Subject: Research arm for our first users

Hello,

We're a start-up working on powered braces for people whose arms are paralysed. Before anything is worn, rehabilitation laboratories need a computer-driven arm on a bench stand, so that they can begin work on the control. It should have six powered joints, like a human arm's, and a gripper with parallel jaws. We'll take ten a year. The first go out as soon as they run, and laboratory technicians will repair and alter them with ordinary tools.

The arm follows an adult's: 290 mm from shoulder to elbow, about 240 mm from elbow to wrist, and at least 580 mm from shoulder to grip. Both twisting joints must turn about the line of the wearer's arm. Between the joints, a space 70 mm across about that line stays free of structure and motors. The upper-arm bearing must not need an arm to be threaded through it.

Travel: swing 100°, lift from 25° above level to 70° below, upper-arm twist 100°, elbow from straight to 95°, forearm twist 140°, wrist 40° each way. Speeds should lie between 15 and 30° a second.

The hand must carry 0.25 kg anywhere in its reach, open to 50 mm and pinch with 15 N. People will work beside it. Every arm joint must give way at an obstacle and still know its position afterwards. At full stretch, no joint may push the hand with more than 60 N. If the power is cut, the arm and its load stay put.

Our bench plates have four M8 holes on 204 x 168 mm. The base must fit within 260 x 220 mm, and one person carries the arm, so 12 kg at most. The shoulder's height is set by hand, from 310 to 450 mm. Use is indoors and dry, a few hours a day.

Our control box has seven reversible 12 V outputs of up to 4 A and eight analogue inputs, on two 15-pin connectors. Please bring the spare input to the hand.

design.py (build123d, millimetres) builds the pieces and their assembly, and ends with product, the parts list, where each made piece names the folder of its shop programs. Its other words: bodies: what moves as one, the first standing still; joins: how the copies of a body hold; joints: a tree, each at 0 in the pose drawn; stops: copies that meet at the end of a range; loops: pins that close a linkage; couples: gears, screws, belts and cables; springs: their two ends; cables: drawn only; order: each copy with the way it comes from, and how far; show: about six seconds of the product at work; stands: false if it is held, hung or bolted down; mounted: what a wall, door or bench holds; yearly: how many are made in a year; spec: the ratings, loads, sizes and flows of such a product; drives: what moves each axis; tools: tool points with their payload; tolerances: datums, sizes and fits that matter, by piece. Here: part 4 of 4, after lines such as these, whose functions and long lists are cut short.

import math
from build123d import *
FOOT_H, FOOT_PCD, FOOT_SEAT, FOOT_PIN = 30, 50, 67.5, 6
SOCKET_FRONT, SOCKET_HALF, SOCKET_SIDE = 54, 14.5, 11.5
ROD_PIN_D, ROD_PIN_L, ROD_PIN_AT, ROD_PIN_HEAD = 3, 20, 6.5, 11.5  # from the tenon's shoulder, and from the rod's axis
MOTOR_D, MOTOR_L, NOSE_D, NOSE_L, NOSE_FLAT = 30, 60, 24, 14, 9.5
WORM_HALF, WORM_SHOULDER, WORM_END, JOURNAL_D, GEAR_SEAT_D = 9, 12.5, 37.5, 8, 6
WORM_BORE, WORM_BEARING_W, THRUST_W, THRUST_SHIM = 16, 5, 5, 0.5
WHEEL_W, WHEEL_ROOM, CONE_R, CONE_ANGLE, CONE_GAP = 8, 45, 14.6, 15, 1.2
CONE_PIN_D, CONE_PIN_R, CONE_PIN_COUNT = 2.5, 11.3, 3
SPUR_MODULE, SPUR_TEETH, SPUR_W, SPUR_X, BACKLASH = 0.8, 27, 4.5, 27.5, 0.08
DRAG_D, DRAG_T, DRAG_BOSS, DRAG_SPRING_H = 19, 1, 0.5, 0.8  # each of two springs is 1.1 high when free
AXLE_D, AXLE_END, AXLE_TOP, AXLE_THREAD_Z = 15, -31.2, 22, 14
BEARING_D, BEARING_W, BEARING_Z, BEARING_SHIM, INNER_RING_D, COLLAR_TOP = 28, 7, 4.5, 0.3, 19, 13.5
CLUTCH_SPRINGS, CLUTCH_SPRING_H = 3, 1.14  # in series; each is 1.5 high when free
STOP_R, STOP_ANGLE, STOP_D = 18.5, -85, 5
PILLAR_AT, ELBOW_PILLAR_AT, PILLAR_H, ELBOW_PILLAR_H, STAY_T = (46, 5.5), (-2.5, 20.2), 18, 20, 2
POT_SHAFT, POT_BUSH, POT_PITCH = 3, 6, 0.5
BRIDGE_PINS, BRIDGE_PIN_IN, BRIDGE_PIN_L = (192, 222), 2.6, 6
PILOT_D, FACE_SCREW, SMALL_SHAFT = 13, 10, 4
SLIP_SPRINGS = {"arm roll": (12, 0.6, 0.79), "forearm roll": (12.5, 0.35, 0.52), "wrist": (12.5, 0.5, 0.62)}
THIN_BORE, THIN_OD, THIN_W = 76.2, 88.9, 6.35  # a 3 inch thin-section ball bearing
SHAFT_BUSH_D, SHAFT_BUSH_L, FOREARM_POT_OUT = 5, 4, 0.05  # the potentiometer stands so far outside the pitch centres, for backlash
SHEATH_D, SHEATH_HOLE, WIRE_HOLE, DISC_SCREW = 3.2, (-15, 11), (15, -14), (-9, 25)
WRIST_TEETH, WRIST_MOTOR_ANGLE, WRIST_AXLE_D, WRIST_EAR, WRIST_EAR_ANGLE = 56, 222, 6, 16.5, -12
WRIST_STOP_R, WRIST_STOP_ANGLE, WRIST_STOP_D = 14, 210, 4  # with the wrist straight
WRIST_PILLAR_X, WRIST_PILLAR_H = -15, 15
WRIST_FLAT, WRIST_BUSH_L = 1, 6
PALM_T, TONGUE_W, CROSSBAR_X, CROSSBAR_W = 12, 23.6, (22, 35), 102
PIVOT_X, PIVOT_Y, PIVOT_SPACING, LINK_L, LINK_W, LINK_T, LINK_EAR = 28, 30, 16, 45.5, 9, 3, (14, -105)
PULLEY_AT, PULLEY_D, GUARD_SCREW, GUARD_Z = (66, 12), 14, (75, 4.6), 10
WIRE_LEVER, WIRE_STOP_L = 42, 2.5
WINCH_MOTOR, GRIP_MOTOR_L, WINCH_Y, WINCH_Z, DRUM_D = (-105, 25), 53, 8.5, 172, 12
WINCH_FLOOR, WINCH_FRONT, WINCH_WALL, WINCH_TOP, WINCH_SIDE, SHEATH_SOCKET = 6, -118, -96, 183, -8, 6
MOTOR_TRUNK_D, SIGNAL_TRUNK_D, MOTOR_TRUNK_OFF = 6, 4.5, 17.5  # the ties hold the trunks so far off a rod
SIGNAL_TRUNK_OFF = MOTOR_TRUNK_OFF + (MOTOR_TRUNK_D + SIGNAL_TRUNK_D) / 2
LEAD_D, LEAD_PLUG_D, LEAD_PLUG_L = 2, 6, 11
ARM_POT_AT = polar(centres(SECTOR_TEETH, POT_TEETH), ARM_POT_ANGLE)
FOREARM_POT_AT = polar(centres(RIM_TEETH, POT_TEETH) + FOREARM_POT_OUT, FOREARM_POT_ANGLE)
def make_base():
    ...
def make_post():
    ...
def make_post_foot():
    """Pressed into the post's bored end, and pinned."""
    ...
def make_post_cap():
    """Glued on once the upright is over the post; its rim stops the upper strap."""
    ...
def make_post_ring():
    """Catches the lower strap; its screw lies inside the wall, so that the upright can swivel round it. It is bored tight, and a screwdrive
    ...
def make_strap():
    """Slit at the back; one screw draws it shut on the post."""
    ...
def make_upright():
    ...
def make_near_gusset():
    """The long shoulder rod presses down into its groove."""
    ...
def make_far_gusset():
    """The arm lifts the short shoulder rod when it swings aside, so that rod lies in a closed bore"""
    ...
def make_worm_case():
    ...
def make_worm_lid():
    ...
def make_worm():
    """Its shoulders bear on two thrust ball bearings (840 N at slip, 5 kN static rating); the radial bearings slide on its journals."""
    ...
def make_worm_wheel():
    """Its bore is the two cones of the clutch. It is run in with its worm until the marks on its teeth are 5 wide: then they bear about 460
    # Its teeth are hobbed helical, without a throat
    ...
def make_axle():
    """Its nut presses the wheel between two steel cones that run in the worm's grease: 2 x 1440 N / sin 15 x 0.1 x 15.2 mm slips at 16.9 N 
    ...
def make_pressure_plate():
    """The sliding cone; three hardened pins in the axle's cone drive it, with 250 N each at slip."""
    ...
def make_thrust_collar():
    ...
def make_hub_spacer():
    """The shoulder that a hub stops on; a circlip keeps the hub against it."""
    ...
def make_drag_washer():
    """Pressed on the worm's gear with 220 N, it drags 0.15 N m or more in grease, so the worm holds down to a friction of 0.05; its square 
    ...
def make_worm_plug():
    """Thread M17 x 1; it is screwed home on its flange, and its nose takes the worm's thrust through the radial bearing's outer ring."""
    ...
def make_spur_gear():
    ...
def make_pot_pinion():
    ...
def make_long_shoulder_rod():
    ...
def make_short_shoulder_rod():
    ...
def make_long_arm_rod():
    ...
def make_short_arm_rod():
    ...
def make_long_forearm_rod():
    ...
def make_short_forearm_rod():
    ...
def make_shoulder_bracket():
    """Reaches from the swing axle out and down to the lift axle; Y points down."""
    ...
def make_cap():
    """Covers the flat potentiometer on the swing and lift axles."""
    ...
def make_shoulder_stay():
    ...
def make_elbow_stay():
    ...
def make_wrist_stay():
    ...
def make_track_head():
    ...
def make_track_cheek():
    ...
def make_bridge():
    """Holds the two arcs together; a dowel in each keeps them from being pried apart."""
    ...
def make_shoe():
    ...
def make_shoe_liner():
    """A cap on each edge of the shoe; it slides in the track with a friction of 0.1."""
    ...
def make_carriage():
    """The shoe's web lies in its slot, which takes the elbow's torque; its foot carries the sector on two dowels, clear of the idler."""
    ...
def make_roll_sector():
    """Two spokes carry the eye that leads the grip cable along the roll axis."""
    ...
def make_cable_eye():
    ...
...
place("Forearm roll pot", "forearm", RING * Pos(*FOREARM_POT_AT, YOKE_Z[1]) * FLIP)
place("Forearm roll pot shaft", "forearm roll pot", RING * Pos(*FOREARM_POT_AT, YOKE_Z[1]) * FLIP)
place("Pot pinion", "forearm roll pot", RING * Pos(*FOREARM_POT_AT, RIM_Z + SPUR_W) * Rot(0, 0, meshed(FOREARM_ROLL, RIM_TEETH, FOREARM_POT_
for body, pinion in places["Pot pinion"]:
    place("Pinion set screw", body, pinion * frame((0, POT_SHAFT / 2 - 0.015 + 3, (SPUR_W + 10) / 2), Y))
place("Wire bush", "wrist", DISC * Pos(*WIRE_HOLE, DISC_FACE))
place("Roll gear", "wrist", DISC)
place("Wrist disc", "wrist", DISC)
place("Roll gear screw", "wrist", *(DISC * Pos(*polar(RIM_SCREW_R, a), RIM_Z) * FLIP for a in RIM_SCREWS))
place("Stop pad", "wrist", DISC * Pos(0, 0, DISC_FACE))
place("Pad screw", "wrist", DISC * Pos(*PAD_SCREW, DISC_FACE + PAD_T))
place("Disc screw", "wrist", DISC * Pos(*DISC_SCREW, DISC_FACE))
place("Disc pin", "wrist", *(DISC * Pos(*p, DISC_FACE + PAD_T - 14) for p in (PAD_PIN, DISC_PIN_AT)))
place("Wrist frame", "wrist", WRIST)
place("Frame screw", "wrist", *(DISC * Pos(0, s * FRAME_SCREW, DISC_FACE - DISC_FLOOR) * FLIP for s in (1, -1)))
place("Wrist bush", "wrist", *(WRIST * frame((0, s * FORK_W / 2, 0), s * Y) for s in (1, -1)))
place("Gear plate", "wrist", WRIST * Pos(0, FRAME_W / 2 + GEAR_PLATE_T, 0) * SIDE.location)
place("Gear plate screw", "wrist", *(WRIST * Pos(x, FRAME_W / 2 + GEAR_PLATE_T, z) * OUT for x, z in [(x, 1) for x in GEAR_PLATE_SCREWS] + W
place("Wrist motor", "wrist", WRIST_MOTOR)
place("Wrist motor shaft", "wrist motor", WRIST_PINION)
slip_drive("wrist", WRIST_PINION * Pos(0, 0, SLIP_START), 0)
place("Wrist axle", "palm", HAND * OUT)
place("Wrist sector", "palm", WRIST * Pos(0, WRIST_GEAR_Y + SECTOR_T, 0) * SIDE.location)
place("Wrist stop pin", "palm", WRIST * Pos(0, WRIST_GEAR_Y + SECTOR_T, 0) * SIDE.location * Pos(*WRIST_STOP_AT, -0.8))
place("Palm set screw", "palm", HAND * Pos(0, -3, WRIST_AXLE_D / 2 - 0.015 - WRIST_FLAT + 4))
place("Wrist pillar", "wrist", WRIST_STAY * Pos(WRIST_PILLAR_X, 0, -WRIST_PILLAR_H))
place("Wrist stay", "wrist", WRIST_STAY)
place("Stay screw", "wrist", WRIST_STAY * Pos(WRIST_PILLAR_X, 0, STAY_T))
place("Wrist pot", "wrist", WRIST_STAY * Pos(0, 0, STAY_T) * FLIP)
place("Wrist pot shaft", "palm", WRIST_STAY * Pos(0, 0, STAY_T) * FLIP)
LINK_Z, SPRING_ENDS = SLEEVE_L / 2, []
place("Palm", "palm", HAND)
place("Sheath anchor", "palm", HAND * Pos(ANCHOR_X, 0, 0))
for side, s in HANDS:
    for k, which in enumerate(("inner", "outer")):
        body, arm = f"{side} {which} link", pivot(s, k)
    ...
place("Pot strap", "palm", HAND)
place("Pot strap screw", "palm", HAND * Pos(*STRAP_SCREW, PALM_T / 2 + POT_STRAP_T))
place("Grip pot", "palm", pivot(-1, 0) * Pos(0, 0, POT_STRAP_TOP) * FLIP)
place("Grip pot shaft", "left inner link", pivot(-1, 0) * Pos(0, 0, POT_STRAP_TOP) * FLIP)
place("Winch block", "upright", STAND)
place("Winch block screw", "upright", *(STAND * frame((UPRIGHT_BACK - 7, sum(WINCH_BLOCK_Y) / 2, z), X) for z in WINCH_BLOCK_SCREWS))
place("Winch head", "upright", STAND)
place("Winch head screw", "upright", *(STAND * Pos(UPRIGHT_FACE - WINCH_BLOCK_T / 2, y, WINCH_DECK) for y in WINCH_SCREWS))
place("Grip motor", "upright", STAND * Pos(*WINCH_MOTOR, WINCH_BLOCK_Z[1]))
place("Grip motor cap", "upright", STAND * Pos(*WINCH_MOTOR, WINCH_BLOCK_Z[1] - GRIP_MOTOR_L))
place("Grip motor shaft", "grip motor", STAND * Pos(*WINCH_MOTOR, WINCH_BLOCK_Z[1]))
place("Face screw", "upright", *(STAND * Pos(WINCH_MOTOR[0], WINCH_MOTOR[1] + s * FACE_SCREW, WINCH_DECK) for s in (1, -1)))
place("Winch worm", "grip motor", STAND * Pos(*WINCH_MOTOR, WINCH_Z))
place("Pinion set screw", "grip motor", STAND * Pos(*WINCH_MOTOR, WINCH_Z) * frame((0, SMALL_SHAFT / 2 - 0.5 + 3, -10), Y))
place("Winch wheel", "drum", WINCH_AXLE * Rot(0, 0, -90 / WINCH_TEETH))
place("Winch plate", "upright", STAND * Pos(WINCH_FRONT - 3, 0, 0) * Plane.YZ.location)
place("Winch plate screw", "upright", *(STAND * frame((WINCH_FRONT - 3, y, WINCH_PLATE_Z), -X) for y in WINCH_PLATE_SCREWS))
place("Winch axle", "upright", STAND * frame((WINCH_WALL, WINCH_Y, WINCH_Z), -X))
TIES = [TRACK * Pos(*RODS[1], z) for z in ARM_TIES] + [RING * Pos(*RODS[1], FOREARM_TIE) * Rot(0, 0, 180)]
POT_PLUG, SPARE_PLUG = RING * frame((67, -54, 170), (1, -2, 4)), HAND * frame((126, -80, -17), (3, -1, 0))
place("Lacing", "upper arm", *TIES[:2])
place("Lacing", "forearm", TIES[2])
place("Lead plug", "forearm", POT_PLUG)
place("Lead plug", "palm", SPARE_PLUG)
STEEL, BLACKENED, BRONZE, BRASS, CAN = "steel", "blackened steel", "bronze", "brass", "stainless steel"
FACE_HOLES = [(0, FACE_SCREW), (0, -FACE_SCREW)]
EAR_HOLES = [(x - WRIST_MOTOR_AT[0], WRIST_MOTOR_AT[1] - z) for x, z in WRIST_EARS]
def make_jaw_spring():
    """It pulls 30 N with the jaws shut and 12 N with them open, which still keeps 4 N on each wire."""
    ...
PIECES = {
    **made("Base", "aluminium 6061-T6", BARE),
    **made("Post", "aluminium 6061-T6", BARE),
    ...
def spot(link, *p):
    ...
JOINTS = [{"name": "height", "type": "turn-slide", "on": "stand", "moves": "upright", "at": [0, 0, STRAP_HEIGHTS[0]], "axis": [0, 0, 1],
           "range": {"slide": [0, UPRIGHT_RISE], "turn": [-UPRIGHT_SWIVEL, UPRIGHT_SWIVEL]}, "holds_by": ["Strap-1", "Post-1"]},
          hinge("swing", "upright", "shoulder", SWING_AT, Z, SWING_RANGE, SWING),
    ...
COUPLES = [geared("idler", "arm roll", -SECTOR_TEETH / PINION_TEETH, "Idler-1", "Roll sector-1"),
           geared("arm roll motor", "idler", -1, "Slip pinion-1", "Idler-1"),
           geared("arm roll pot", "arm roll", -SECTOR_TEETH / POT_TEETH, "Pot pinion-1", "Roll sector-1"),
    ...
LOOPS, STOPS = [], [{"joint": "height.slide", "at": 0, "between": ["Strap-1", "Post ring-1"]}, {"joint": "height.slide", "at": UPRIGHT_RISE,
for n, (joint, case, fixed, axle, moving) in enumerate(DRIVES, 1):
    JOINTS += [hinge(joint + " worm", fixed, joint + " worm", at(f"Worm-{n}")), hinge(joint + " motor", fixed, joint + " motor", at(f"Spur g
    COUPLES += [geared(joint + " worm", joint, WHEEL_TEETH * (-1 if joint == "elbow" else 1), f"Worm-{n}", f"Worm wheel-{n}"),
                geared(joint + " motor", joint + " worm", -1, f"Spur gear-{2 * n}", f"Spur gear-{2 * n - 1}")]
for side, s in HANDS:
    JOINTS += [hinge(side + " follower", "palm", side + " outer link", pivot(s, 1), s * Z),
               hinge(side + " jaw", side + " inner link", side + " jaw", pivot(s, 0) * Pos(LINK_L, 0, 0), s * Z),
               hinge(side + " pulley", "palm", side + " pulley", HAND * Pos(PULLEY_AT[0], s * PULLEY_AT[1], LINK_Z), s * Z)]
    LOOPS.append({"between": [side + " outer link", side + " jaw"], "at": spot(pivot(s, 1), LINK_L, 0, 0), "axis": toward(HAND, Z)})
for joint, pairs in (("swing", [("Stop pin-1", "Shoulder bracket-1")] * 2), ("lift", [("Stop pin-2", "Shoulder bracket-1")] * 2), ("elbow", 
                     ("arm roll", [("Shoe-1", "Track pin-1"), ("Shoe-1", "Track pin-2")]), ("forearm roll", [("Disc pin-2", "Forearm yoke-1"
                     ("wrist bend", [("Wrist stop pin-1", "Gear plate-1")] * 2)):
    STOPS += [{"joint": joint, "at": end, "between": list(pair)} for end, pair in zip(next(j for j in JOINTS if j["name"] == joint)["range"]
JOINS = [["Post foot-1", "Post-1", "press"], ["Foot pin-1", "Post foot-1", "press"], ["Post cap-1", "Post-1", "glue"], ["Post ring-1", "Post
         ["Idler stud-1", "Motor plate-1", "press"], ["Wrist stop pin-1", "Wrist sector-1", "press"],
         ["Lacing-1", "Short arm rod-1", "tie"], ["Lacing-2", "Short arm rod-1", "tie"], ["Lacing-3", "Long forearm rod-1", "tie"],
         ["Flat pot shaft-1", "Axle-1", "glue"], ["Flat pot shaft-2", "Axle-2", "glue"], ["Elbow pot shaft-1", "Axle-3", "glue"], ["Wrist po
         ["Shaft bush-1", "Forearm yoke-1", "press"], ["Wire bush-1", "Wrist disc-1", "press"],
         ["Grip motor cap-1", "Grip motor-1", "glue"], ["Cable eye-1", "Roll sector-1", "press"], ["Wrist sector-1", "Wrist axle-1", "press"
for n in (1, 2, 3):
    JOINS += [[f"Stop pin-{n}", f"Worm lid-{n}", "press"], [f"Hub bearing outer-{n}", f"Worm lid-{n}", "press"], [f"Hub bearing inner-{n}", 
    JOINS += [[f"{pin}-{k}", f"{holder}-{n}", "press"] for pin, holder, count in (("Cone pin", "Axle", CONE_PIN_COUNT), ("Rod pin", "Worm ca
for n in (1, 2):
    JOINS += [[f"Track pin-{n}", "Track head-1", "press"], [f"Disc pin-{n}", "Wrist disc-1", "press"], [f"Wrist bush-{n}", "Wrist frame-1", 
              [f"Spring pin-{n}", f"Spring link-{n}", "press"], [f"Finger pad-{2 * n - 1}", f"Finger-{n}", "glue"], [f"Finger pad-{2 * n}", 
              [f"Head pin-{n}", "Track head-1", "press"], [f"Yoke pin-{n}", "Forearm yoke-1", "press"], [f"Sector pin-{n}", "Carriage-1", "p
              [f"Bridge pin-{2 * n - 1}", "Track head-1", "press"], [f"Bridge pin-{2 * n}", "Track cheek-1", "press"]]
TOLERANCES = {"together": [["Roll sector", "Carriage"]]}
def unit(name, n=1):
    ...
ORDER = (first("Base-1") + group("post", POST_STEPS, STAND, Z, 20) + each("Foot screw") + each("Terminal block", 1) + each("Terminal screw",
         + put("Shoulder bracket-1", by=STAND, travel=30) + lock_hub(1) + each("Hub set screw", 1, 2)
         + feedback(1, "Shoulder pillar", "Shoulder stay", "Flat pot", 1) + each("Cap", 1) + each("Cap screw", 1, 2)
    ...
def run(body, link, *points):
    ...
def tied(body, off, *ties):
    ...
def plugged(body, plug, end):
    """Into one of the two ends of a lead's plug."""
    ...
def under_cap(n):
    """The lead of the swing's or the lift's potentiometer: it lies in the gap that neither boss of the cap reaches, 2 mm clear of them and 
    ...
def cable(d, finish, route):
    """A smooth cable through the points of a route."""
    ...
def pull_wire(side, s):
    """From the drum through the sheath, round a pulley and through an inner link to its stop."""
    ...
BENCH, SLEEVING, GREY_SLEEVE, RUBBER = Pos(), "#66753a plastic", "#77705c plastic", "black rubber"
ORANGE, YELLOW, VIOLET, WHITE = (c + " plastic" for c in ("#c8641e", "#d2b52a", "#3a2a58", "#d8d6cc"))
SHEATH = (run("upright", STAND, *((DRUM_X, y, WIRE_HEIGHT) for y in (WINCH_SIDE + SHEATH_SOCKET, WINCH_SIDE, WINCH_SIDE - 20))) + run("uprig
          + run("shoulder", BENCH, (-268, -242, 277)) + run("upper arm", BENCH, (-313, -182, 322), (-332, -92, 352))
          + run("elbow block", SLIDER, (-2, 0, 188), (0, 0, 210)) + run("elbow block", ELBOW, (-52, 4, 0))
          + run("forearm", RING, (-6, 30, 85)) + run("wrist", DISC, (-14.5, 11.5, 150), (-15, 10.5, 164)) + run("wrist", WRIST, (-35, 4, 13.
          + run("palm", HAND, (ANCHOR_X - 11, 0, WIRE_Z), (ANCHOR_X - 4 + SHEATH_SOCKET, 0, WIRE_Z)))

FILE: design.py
# Behind the track both trunks stand in a loop, which the upper-arm roll and the elbow take up
MOTOR_TRUNK = (run("upright", STAND, (-48, 33, 68), (-49.5, 20.5, 85), (-63, 8, 98), (-77, 5, 112), (-83.2, 5, 132), (-83.2, 7, 215), (-83.2, 10, 280), (-83.4, 10, 300), (-93, 5, 318), (-114, 5, 324), (-132, 24, 324),
                   (-129, 45, 333), (-113, 49, 358), (-116, 36, 376), (-135, 12, 388), (-159, 20, 403))
               + run("shoulder", SHOULDER, (-3, -116, -64), (-30, -89, -90), (-39, -60, -93), (-42, -25, -96), (-42, 10, -96), (-25, 36, -96), (-3, 43, -96), (22, 37, -96))
               + run("upper arm", TRACK, (89, 14, 54), (80, 2, 82), (75, -18, 120)) + tied("upper arm", MOTOR_TRUNK_OFF, *TIES[:2]) + run("upper arm", TRACK, (76, -28, 195), (100, -29, 224), (106, -27, 247), (100, -30, 261))
               + run("elbow block", ELBOW, (-22, -72, -60), (-20, -55, -31)) + run("forearm", FORE, (-26, -8, -16), (0, -19, -14), (38, -23, -16)) + run("forearm", RING, (27, -25, 76)) + tied("forearm", MOTOR_TRUNK_OFF, TIES[2]))
SIGNAL_TRUNK = (run("upright", STAND, (-50, 42, 68), (-54, 42, 110), (-54, 42, 330), (-55, 52, 362), (-76, 57, 374), (-100, 42, 378), (-121, 25, 388), (-147, 27, 413))
                + run("shoulder", SHOULDER, (-8, -122, -67), (-32, -95, -90), (-34, -60, -101), (-36, -28, -103), (-35, 8, -103), (-20, 30, -103), (0, 36, -103), (24, 32, -103))
                + run("upper arm", TRACK, (95, 8, 54), (85, -3, 82), (81, -19, 120)) + tied("upper arm", SIGNAL_TRUNK_OFF, *TIES[:2]) + run("upper arm", TRACK, (82, -25, 189), (88, -22, 203), (107, -20, 239), (100, -23, 255))
                + run("elbow block", ELBOW, (-25, -61, -50), (-22, -46, -26)) + run("forearm", FORE, (-22, -7, -11), (0, -17, -8.5), (38, -19, -12)) + run("forearm", RING, (21, -22, 76)) + tied("forearm", SIGNAL_TRUNK_OFF, TIES[2]))


def branch(trunk, k, d, finish, route):
    """Cores that leave a trunk at its point k."""
    return cable(d, finish, [trunk[k]] + route)


def through_disc(dx, dy):
    return run("forearm", RING, (29 + dx, -15 + dy, 131)) + run("wrist", DISC, *((WIRE_HOLE[0] + dx, WIRE_HOLE[1] + dy, z) for z in (148, 163)))


# Supply: a control box of its own gives 12 V, 18 A for the motors and a 10 V, 50 mA reference for the potentiometers.
# Each of the seven motors has a fused reversing bridge there (worm drives 4 A, arm roll 1.2 A, the others 1 A) and two cores: motor plug, green cable, terminal block, green harness, junction block, thick trunk.
# Each of the seven potentiometers has an analogue input and shares reference and return: signal plug, grey cable, terminal block, grey harness, junction block, thin trunk.
# The box's latching stop button drops the relay in the 12 V rail; the worms lock themselves, helped by their drag washers, and the high-ratio gearheads hold the other joints, so there are no brakes.
# A spare lead, for a sensor on the fingers, hangs beside the hand; its plug goes to the eighth analogue input. The other leads are soldered to their motors and potentiometers.
# The coiled harness lets the upright slide up the post. Cores that are laced into a trunk are drawn from where they leave it
CABLES = [cable(11, SLEEVING, run("stand", MOTOR_PLUG, (38, 0, 11), (50, -2, 10)) + run("stand", BENCH, (-115, -178, 6.5), (-64, -204, 6), (-2, -186, 10), (66, -104, 34), (88, -52, 55), (99, 0, 76), (97, 50, 94), (74, 95, 103),
                                                                                         (44, 140, 88), (62, 172, 52), (104, 140, 33), (106, 80, 35), (105, 41, 35))),
          cable(4.5, GREY_SLEEVE, run("stand", SIGNAL_PLUG, (46, 0, 7.5), (54, 0, 11)) + run("stand", BENCH, (-101, -135, 25), (-87, -128, 39), (-58, -107, 46), (-16, -80, 46), (40, -48, 42), (75, 2, 31), (96, 22, 30))),
          cable(12, SLEEVING, run("stand", BENCH, (105, 15, 36), (115, -10, 47), (100, -42, 70), (57, -58, 79), (10, -68, 77), (-61, -93, 60), (-115, -114, 41), (-162, -105, 26), (-203, -84, 12), (-242, -62, 20), (-253, -28, 44),
                                  (-230, 10, 63), (-190, 26, 71), (-160, 6, 61), (-141, -28, 52), (-117, -68, 60), (-72, -80, 65), (-30, -67, 62), (15, -51, 65), (60, -14, 84), (66, 28, 90))
                + run("upright", STAND, (35, 72, 88), (-15, 90, 70), (-44, 74, 58), (-49, 46, 55))),
          cable(5, GREY_SLEEVE, run("stand", BENCH, (99, 15, 33), (96, -18, 44), (55, -52, 63), (8, -68, 66), (-60, -96, 50), (-115, -113, 31), (-162, -96, 21), (-200, -74, 19), (-227, -52, 25), (-235, -24, 44),
                                    (-218, 4, 58), (-188, 14, 64), (-166, -2, 55), (-146, -32, 44), (-118, -70, 50), (-72, -82, 55), (-30, -69, 52), (18, -52, 55), (68, -14, 73), (72, 30, 80))
                + run("upright", STAND, (35, 74, 78), (-15, 92, 60), (-44, 76, 48), (-49, 46, 46))),
          cable(MOTOR_TRUNK_D, RUBBER, MOTOR_TRUNK), cable(SIGNAL_TRUNK_D, RUBBER, SIGNAL_TRUNK),
          branch(MOTOR_TRUNK, 4, 1.6, YELLOW, run("upright", STAND, (-84, 4, 122), (-92, -3, 112), (-106, 3, 120), (-118, 13, 133), (-123, 20, 118), (-122, 22, 98), (-112.5, 23, 93))),
          branch(MOTOR_TRUNK, 4, 1.6, RUBBER, run("upright", STAND, (-84, 5, 141), (-94, 2, 149), (-108, 7, 139), (-112, 8, 118), (-110, 10, 96), (-107, 17.3, 93))),
          branch(MOTOR_TRUNK, 4, 3, RUBBER, run("upright", STAND, (-83.2, 3.5, 160), (-83.2, 4, 215), (-83.2, 7.8, 280), (-83.4, 7.8, 300), (-84, 5, 316), (-87, 0, 333))),
          branch(MOTOR_TRUNK, 25, 3, RUBBER, run("upper arm", TRACK, (76, 6, 95), (70.5, 3, 106))),
          branch(MOTOR_TRUNK, 25, 3, RUBBER, run("upper arm", TRACK, (79, 0, 108), (70.5, 0, 124))),
          branch(MOTOR_TRUNK, -2, 3, RUBBER, run("forearm", RING, (34, -17, 96), (43.5, -8.5, 108))),
          branch(MOTOR_TRUNK, -1, 3, VIOLET, run("forearm", RING, (45, -37, 130), (56, -45, 160), (56, -52, 195), (54, -42, 225), (55, -18, 228), (56, -6, 220))),
          branch(MOTOR_TRUNK, -1, 2.4, ORANGE, run("forearm", RING, (46, -14, 127), (35, 2, 130)) + through_disc(1.5, -1.5)[1:] + run("wrist", WRIST, (-60, -27, -17), (-42, -36, -22), (-26, -34, -21), (-22.6, -25.5, -20.3))),
          branch(SIGNAL_TRUNK, 6, 1.6, WHITE, run("upright", SWING_AT, (62, -6, 100)) + under_cap(0)),
          branch(SIGNAL_TRUNK, 16, 1.6, WHITE, under_cap(1)),
          branch(SIGNAL_TRUNK, 18, LEAD_D, RUBBER, run("upper arm", TRACK, (84, -6, 134), (81, 14, 147), (73, 25, 160), (*ARM_POT_AT, 172))),
          branch(SIGNAL_TRUNK, -3, LEAD_D, RUBBER, run("forearm", FORE, (24, -10, -9), (12, -4, -9))),
          branch(SIGNAL_TRUNK, -1, LEAD_D, WHITE, run("forearm", RING, (42, -41, 128), (61, -49, 152)) + plugged("forearm", POT_PLUG, 0)),
          cable(LEAD_D, WHITE, plugged("forearm", POT_PLUG, 1)[::-1] + run("forearm", RING, (73, -62, 198), (78, -45, 222), (76, 5, 226), (54, 34, 220), (*FOREARM_POT_AT, 206))),
          branch(SIGNAL_TRUNK, -1, LEAD_D, YELLOW, through_disc(-1.5, -1.5) + run("wrist", WRIST, (-62, -32, -14), (-56, -62, -16), (-30, -66, -12), (-6, -56, -3), (0, -43.5, 0))),
          branch(SIGNAL_TRUNK, -1, LEAD_D, VIOLET, through_disc(0, 1.5) + run("wrist", WRIST, (-58, -26, -12), (-32, -50, -20), (-27, -90, -20), (-24, -116, -20), (-12, -112, -14), (-12, -76, -8))
                 + run("palm", HAND, (14, -56, 16), (PIVOT_X - 2, -PIVOT_Y - 12, 21), (PIVOT_X, -PIVOT_Y - 5, 21))),
          branch(SIGNAL_TRUNK, -1, LEAD_D, RUBBER, through_disc(-2.1, 0.7) + run("wrist", WRIST, (-60, -30, -11), (-30, -46, -12), (-8, -54, -10))
                 + run("palm", HAND, (20, -57, -18), (50, -59, -20), (89, -64, -21), (110, -74, -18)) + plugged("palm", SPARE_PLUG, 0)),
          cable(SHEATH_D, STEEL, SHEATH), *(cable(0.8, STEEL, pull_wire(*hand)) for hand in HANDS)]
BODIES = {"stand": []}
for name, rows in places.items():
    for n, (body, _) in enumerate(rows, 1):
        BODIES.setdefault(body, []).append(f"{name}-{n}")


# Worm joints: (1.45 N m x 0.97, less 0.19 at the drag washer) x 32 x 0.45 = 17.5 N m, and the clutch slips at 16.9; at 3 A, 12 N m. The elbow's nut is set to half the press, so it slips at 8.5. 115 rpm gives 22 degrees a second.
# Arm roll: it slips at 0.75 x 8 x 0.9 = 5.4, less at most 2 in the lined track = 3.4. Forearm roll: 0.35 x 6 x 0.95 = 2, slipping at 1.7.
# Wrist: 0.6 x 2.8 x 0.95 = 1.6, slipping at 1.5. Grip: 0.08 x 25 x 0.34 = 0.68 N m at the drum gives about 25 N at each jaw, over its spring.
def drive(joint, motor, rated, peak, speed=24, n=1):
    return {"joint": joint, "by": list(unit(motor, n)), "rated": rated, "peak": peak, "speed": speed}


if __name__ == "__main__":
    assembly = Compound(children=[
        *copies("Base", make_base()),  # Base
        *copies("Post", make_post()),  # Post
        *copies("Post foot", make_post_foot()),  # Post foot
        *copies("Post cap", make_post_cap()),  # Post cap
        *copies("Post ring", make_post_ring()),  # Post ring
        *copies("Strap", make_strap()),  # Strap
        *copies("Upright", make_upright()),  # Upright
        *copies("Near gusset", make_near_gusset()),  # Near gusset
        *copies("Far gusset", make_far_gusset()),  # Far gusset
        *copies("Worm case", make_worm_case()),  # Worm case
        *copies("Worm lid", make_worm_lid()),  # Worm lid
        *copies("Worm plug", make_worm_plug()),  # Worm plug
        *copies("Worm", make_worm()),  # Worm
        *copies("Worm wheel", make_worm_wheel()),  # Worm wheel
        *copies("Axle", make_axle()),  # Axle
        *copies("Pressure plate", make_pressure_plate()),  # Pressure plate
        *copies("Drag washer", make_drag_washer()),  # Drag washer
        *copies("Hub spacer", make_hub_spacer()),  # Hub spacer
        *copies("Thrust collar", make_thrust_collar()),  # Thrust collar
        *copies("Spur gear", make_spur_gear()),  # Spur gear
        *copies("Long shoulder rod", make_long_shoulder_rod()),  # Long shoulder rod
        *copies("Short shoulder rod", make_short_shoulder_rod()),  # Short shoulder rod
        *copies("Long arm rod", make_long_arm_rod()),  # Long arm rod
        *copies("Short arm rod", make_short_arm_rod()),  # Short arm rod
        *copies("Long forearm rod", make_long_forearm_rod()),  # Long forearm rod
        *copies("Short forearm rod", make_short_forearm_rod()),  # Short forearm rod
        *copies("Shoulder bracket", make_shoulder_bracket()),  # Shoulder bracket
        *copies("Cap", make_cap()),  # Cap
        *copies("Shoulder stay", make_shoulder_stay()),  # Shoulder stay
        *copies("Elbow stay", make_elbow_stay()),  # Elbow stay
        *copies("Track head", make_track_head()),  # Track head
        *copies("Track cheek", make_track_cheek()),  # Track cheek
        *copies("Bridge", make_bridge()),  # Bridge
        *copies("Motor plate", make_motor_plate()),  # Motor plate
        *copies("Shoe", make_shoe()),  # Shoe
        *copies("Shoe liner", make_shoe_liner()),  # Shoe liner
        *copies("Carriage", make_carriage()),  # Carriage
        *copies("Roll sector", make_roll_sector()),  # Roll sector
        *copies("Cable eye", make_cable_eye()),  # Cable eye
        *copies("Slip hub", make_slip_hub()),  # Slip hub
        *copies("Slip washer", make_slip_washer()),  # Slip washer
        *copies("Slip plate", make_slip_plate()),  # Slip plate
        *copies("Slip pinion", make_slip_pinion()),  # Slip pinion
        *copies("Idler stud", make_idler_stud()),  # Idler stud
        *copies("Idler", make_idler()),  # Idler
        *copies("Pot pinion", make_pot_pinion()),  # Pot pinion
        *copies("Window block", make_window_block()),  # Window block
        *copies("Forearm yoke", make_forearm_yoke()),  # Forearm yoke
        *copies("Forearm ring", make_forearm_ring()),  # Forearm ring
        *copies("Retainer", make_retainer()),  # Retainer
        *copies("Roll gear", make_roll_gear()),  # Roll gear
        *copies("Wrist disc", make_wrist_disc()),  # Wrist disc
        *copies("Stop pad", make_stop_pad()),  # Stop pad
        *copies("Wrist frame", make_wrist_frame()),  # Wrist frame
        *copies("Gear plate", make_gear_plate()),  # Gear plate
        *copies("Wrist sector", make_wrist_sector()),  # Wrist sector
        *copies("Wrist axle", make_wrist_axle()),  # Wrist axle
        *copies("Wrist stay", make_wrist_stay()),  # Wrist stay
        *copies("Palm", make_palm()),  # Palm
        *copies("Link", make_link()),  # Link
        *copies("Wire link", make_wire_link()),  # Wire link
        *copies("Spring link", make_spring_link()),  # Spring link
        *copies("Pivot sleeve", make_pivot_sleeve()),  # Pivot sleeve
        *copies("Jaw", make_jaw()),  # Jaw
        *copies("Finger", make_finger()),  # Finger
        *copies("Finger pad", make_finger_pad()),  # Finger pad
        *copies("Pulley", make_pulley()),  # Pulley
        *copies("Pulley guard", make_pulley_guard()),  # Pulley guard
        *copies("Sheath anchor", make_sheath_anchor()),  # Sheath anchor
        *copies("Pot strap", make_pot_strap()),  # Pot strap
        *copies("Jaw spring", make_jaw_spring()),  # Jaw spring
        *copies("Winch block", make_winch_block()),  # Winch block
        *copies("Winch head", make_winch_head()),  # Winch head
        *copies("Winch plate", make_winch_plate()),  # Winch plate
        *copies("Winch worm", make_winch_worm()),  # Winch worm
        *copies("Winch wheel", make_winch_wheel()),  # Winch wheel
        *copies("Stop pin", dowel(STOP_D, 10)),  # Stop pin
        *copies("Track pin", dowel(3, 30)),  # Track pin
        *copies("Cone pin", dowel(CONE_PIN_D, WHEEL_W)),  # Cone pin
        *copies("Bridge pin", dowel(3, BRIDGE_PIN_L)),  # Bridge pin
        *copies("Sector pin", dowel(3, 10)),  # Sector pin
        *copies("Wrist stop pin", dowel(WRIST_STOP_D, 8)),  # Wrist stop pin
        *copies("Foot pin", spring_pin(FOOT_PIN, 20)),  # Foot pin
        *copies("Rod pin", spring_pin(ROD_PIN_D, ROD_PIN_L)),  # Rod pin

        *copies("Shelf pin", spring_pin(ROD_PIN_D, ROD_PIN_L)),  # Shelf pin
        *copies("Head pin", spring_pin(ROD_PIN_D, ROD_PIN_L)),  # Head pin
        *copies("Yoke pin", spring_pin(ROD_PIN_D, ROD_PIN_L)),  # Yoke pin
        *copies("Circlip", circlip()),  # Circlip
        *copies("Idler clip", e_clip()),  # Idler clip
        *copies("Disc pin", dowel(3, 14)),  # Disc pin
        *copies("Pulley pin", necked_pin(25)),  # Pulley pin
        *copies("Spring pin", necked_pin(8)),  # Spring pin
        *copies("Clutch nut", nut(8, 13, 4)),  # Clutch nut
        *copies("Slip nut", nut(6, 10, 3.2)),  # Slip nut
        *copies("Pivot nut", lock_nut()),  # Pivot nut
        *copies("Pivot washer", tube(3.2, 7, 0.5)),  # Pivot washer
        *copies("Hub bearing outer", outer_ring(AXLE_D, BEARING_D, BEARING_W)),  # Hub bearing outer
        *copies("Hub bearing inner", inner_ring(AXLE_D, BEARING_D, BEARING_W)),  # Hub bearing inner
        *copies("Nut bearing outer", outer_ring(AXLE_D, BEARING_D, BEARING_W)),  # Nut bearing outer
        *copies("Nut bearing inner", inner_ring(AXLE_D, BEARING_D, BEARING_W)),  # Nut bearing inner
        *copies("Bearing shim", tube(20, BEARING_D, BEARING_SHIM)),  # Bearing shim
        *copies("Worm bearing outer", outer_ring(JOURNAL_D, WORM_BORE, WORM_BEARING_W)),  # Worm bearing outer
        *copies("Worm bearing inner", inner_ring(JOURNAL_D, WORM_BORE, WORM_BEARING_W)),  # Worm bearing inner
        *copies("Thrust bearing outer", thrust_race()),  # Thrust bearing outer
        *copies("Thrust bearing inner", tube(JOURNAL_D, WORM_BORE - 0.2, 1.5)),  # Thrust bearing inner
        *copies("Thrust shim", tube(12, WORM_BORE - 0.1, THRUST_SHIM)),  # Thrust shim
        *copies("Ring bearing outer", outer_ring(THIN_BORE, THIN_OD, THIN_W)),  # Ring bearing outer
        *copies("Ring bearing inner", inner_ring(THIN_BORE, THIN_OD, THIN_W)),  # Ring bearing inner
        *copies("Clutch spring", disc_spring(8.2, 18, 1, CLUTCH_SPRING_H)),  # Clutch spring
        *copies("Drag spring", disc_spring(8.2, 18, 0.5, DRAG_SPRING_H)),  # Drag spring
        *copies("Arm roll slip spring", disc_spring(6.2, *SLIP_SPRINGS["arm roll"])),  # Arm roll slip spring
        *copies("Forearm roll slip spring", disc_spring(6.2, *SLIP_SPRINGS["forearm roll"])),  # Forearm roll slip spring
        *copies("Wrist slip spring", disc_spring(6.2, *SLIP_SPRINGS["wrist"])),  # Wrist slip spring
        *copies("Key", key()),  # Key
        *copies("Wrist bush", tube(WRIST_AXLE_D, 9.03, WRIST_BUSH_L)),  # Wrist bush
        *copies("Shaft bush", tube(POT_SHAFT, SHAFT_BUSH_D + 0.03, SHAFT_BUSH_L)),  # Shaft bush
        *copies("Wire stop", tube(0.8, 2.4, WIRE_STOP_L)),  # Wire stop
        *copies("Wire bush", wire_bush()),  # Wire bush
        *copies("Guard spacer", tube(3.2, 5, GUARD_Z - PALM_T / 2)),  # Guard spacer
        *copies("Winch axle", shoulder_screw(WINCH_WALL - WINCH_FRONT + 3)),  # Winch axle
        *copies("Shoulder pillar", pillar(PILLAR_H)),  # Shoulder pillar
        *copies("Elbow pillar", pillar(ELBOW_PILLAR_H)),  # Elbow pillar
        *copies("Wrist pillar", pillar(WRIST_PILLAR_H)),  # Wrist pillar
        *copies("Joint motor", gearmotor(MOTOR_D, MOTOR_L, (15, 45), NOSE_D, NOSE_L, GEAR_SEAT_D)),  # Joint motor
        *copies("Joint motor shaft", motor_shaft(GEAR_SEAT_D, SOCKET_FRONT - SPUR_X, 11)),  # Joint motor shaft
        *copies("Arm roll motor", gearmotor(MOTOR_D, MOTOR_L - 1, (22, 45), PILOT_D, 1.5, SMALL_SHAFT, FACE_HOLES)),  # Arm roll motor
        *copies("Arm roll motor shaft", motor_shaft(SMALL_SHAFT, 9, 7)),  # Arm roll motor shaft
        *copies("Forearm roll motor", gearmotor(25, 50, (20,), PILOT_D, 1.5, SMALL_SHAFT, FACE_HOLES)),  # Forearm roll motor
        *copies("Forearm roll motor shaft", motor_shaft(SMALL_SHAFT, 25.5, 8)),  # Forearm roll motor shaft
        *copies("Wrist motor", gearmotor(22, 41, (18,), PILOT_D, 1.5, SMALL_SHAFT, EAR_HOLES, 3)),  # Wrist motor
        *copies("Wrist motor shaft", motor_shaft(SMALL_SHAFT, 9, 7)),  # Wrist motor shaft
        *copies("Grip motor", gearmotor(28, GRIP_MOTOR_L, (6, 22), PILOT_D, 1.5, SMALL_SHAFT, FACE_HOLES)),  # Grip motor
        *copies("Grip motor shaft", motor_shaft(SMALL_SHAFT, 22, 16)),  # Grip motor shaft
        *copies("Grip motor cap", terminal_cap()),  # Grip motor cap
        *copies("Flat pot", pot(22, 6, STAY_T)),  # Flat pot
        *copies("Flat pot shaft", pot_shaft(11)),  # Flat pot shaft
        *copies("Elbow pot", pot(25, 17, STAY_T)),  # Elbow pot
        *copies("Elbow pot shaft", pot_shaft(11)),  # Elbow pot shaft
        *copies("Arm roll pot", pot(14, 18, 4)),  # Arm roll pot
        *copies("Arm roll pot shaft", pot_shaft(16)),  # Arm roll pot shaft
        *copies("Forearm roll pot", pot(13, 36, 4, 21)),  # Forearm roll pot
        *copies("Forearm roll pot shaft", pot_shaft(33.5)),  # Forearm roll pot shaft
        *copies("Wrist pot", pot(12, 8, 4)),  # Wrist pot
        *copies("Wrist pot shaft", pot_shaft(16)),  # Wrist pot shaft
        *copies("Grip pot", pot(10, 8, STAY_T)),  # Grip pot
        *copies("Grip pot shaft", grip_pot_shaft()),  # Grip pot shaft
        *copies("Cable clip", cable_clip()),  # Cable clip
        *copies("Lacing", lacing()),  # Lacing
        *copies("Lead plug", lead_plug()),  # Lead plug
        *copies("Terminal block", terminal_block()),  # Terminal block
        *copies("Motor plug", plug(32, 42, 22)),  # Motor plug
        *copies("Signal plug", plug(40, 46, 15)),  # Signal plug
        *copies("Foot screw", screw("ISO4762", 6, 25)),  # Foot screw
        *copies("Strap screw", screw("ISO4762", 8, 25)),  # Strap screw
        *copies("Clamp screw", screw("ISO4762", 5, 16)),  # Clamp screw
        *copies("Post ring screw", screw("ISO4762", 3, 12)),  # Post ring screw
        *copies("Gusset screw", screw("ISO4762", 6, 25)),  # Gusset screw
        *copies("Shelf screw", screw("ISO7380", 4, 20)),  # Shelf screw
        *copies("Clip screw", screw("ISO7380", 3, 6)),  # Clip screw
        *copies("Terminal screw", screw("ISO4762", 3, 10)),  # Terminal screw
        *copies("Lid screw", screw("ISO7380", 2.5, 8)),  # Lid screw
        *copies("Motor set screw", screw("ISO4026", 4, 5)),  # Motor set screw
        *copies("Gear set screw", screw("ISO4026", 3, 4)),  # Gear set screw
        *copies("Hub set screw", screw("ISO4026", 4, 12)),  # Hub set screw
        *copies("Block set screw", screw("ISO4026", 4, 6)),  # Block set screw
        *copies("Cap screw", screw("ISO4762", 3, 12)),  # Cap screw
        *copies("Stay screw", screw("ISO7380", 3, 6)),  # Stay screw
        *copies("Face screw", screw("ISO10642", 2.5, 10)),  # Face screw
        *copies("Sector screw", screw("ISO7380", 3, 10)),  # Sector screw
        *copies("Bridge cap screw", screw("ISO4762", 2.5, 6)),  # Bridge cap screw
        *copies("Bridge sunk screw", screw("ISO10642", 2.5, 10)),  # Bridge sunk screw
        *copies("Plate screw", screw("ISO4762", 3, 12)),  # Plate screw
        *copies("Slip set screw", screw("ISO4026", 3, 4)),  # Slip set screw
        *copies("Shoe screw", screw("ISO10642", 4, 16)),  # Shoe screw
        *copies("Block screw", screw("ISO10642", 4, 16)),  # Block screw
        *copies("Ring screw", screw("ISO4762", 3, 12)),  # Ring screw
        *copies("Retainer screw", screw("ISO7380", 2.5, 6)),  # Retainer screw
        *copies("Yoke motor screw", screw("ISO4762", 2.5, 20)),  # Yoke motor screw
        *copies("Roll gear screw", screw("ISO10642", 3, 16)),  # Roll gear screw
        *copies("Disc screw", screw("ISO7380", 2.5, 6)),  # Disc screw
        *copies("Pad screw", screw("ISO10642", 4, 12)),  # Pad screw
        *copies("Frame screw", screw("ISO4762", 4, 12)),  # Frame screw
        *copies("Gear plate screw", screw("ISO10642", 3, 10)),  # Gear plate screw
        *copies("Pinion set screw", screw("ISO4026", 3, 3)),  # Pinion set screw
        *copies("Palm set screw", screw("ISO4026", 4, 4)),  # Palm set screw
        *copies("Pivot screw", screw("ISO4762", 3, 25)),  # Pivot screw
        *copies("Finger screw", screw("ISO4762", 3, 10)),  # Finger screw
        *copies("Guard screw", screw("ISO7380", 3, 12)),  # Guard screw
        *copies("Pot strap screw", screw("ISO7380", 3, 10)),  # Pot strap screw
        *copies("Winch block screw", screw("ISO4762", 4, 20)),  # Winch block screw
        *copies("Winch head screw", screw("ISO4762", 4, 12)),  # Winch head screw
        *copies("Winch plate screw", screw("ISO7380", 2.5, 8)),  # Winch plate screw
    ])

product = {
    "name": "Early six-joint prosthetic research arm",
    "yearly": 10,
    "pieces": PIECES,
    "bodies": BODIES,
    "joins": JOINS,
    "joints": JOINTS,
    "stops": STOPS,
    "loops": LOOPS,
    "couples": COUPLES,
    "springs": [{"copy": f"Jaw spring-{n}", "from": ["palm", list(a)], "to": [side + " inner link", list(b)]} for n, ((side, _), (a, b)) in enumerate(zip(HANDS, SPRING_ENDS), 1)],
    "cables": CABLES,
    "drives": [drive("swing", "Joint motor", 12, 16.9, 22), drive("lift", "Joint motor", 12, 16.9, 22, 2), drive("arm roll", "Arm roll motor", 3, 3.4), drive("elbow", "Joint motor", 8, 8.5, 22, 3),
               drive("forearm roll", "Forearm roll motor", 1.2, 1.7), drive("wrist bend", "Wrist motor", 1, 1.5), drive("grip", "Grip motor", 1.4, 2, 14)],
    "tools": [{"on": "Palm-1", "at": spot(HAND, 122, 0, 0), "payload_kg": 0.25}],
    "tolerances": TOLERANCES,
    "order": ORDER,
    "show": [{"move": {"swing": 25, "arm roll": -29, "elbow": -50, "forearm roll": -126, "wrist bend": -63, "grip": 30}, "seconds": 1.5},
             {"move": {"lift": 14}, "seconds": 0.6},
             {"move": {"grip": 12}, "seconds": 0.4},
             {"move": {"lift": -5, "swing": 65, "elbow": -65}, "seconds": 0.9},
             {"move": {"lift": 14, "swing": 100, "elbow": -50}, "seconds": 0.9},
             {"move": {"grip": 30}, "seconds": 0.4},
             {"move": {"lift": 0}, "seconds": 0.5},
             {"move": {"swing": 0, "arm roll": 0, "elbow": 0, "forearm roll": 0, "wrist bend": 0, "grip": 0}, "seconds": 1.5}],
    "stands": False,
    "mounted": ["Base-1"],
    "spec": {"grams": 9000, "volts": 12},
}
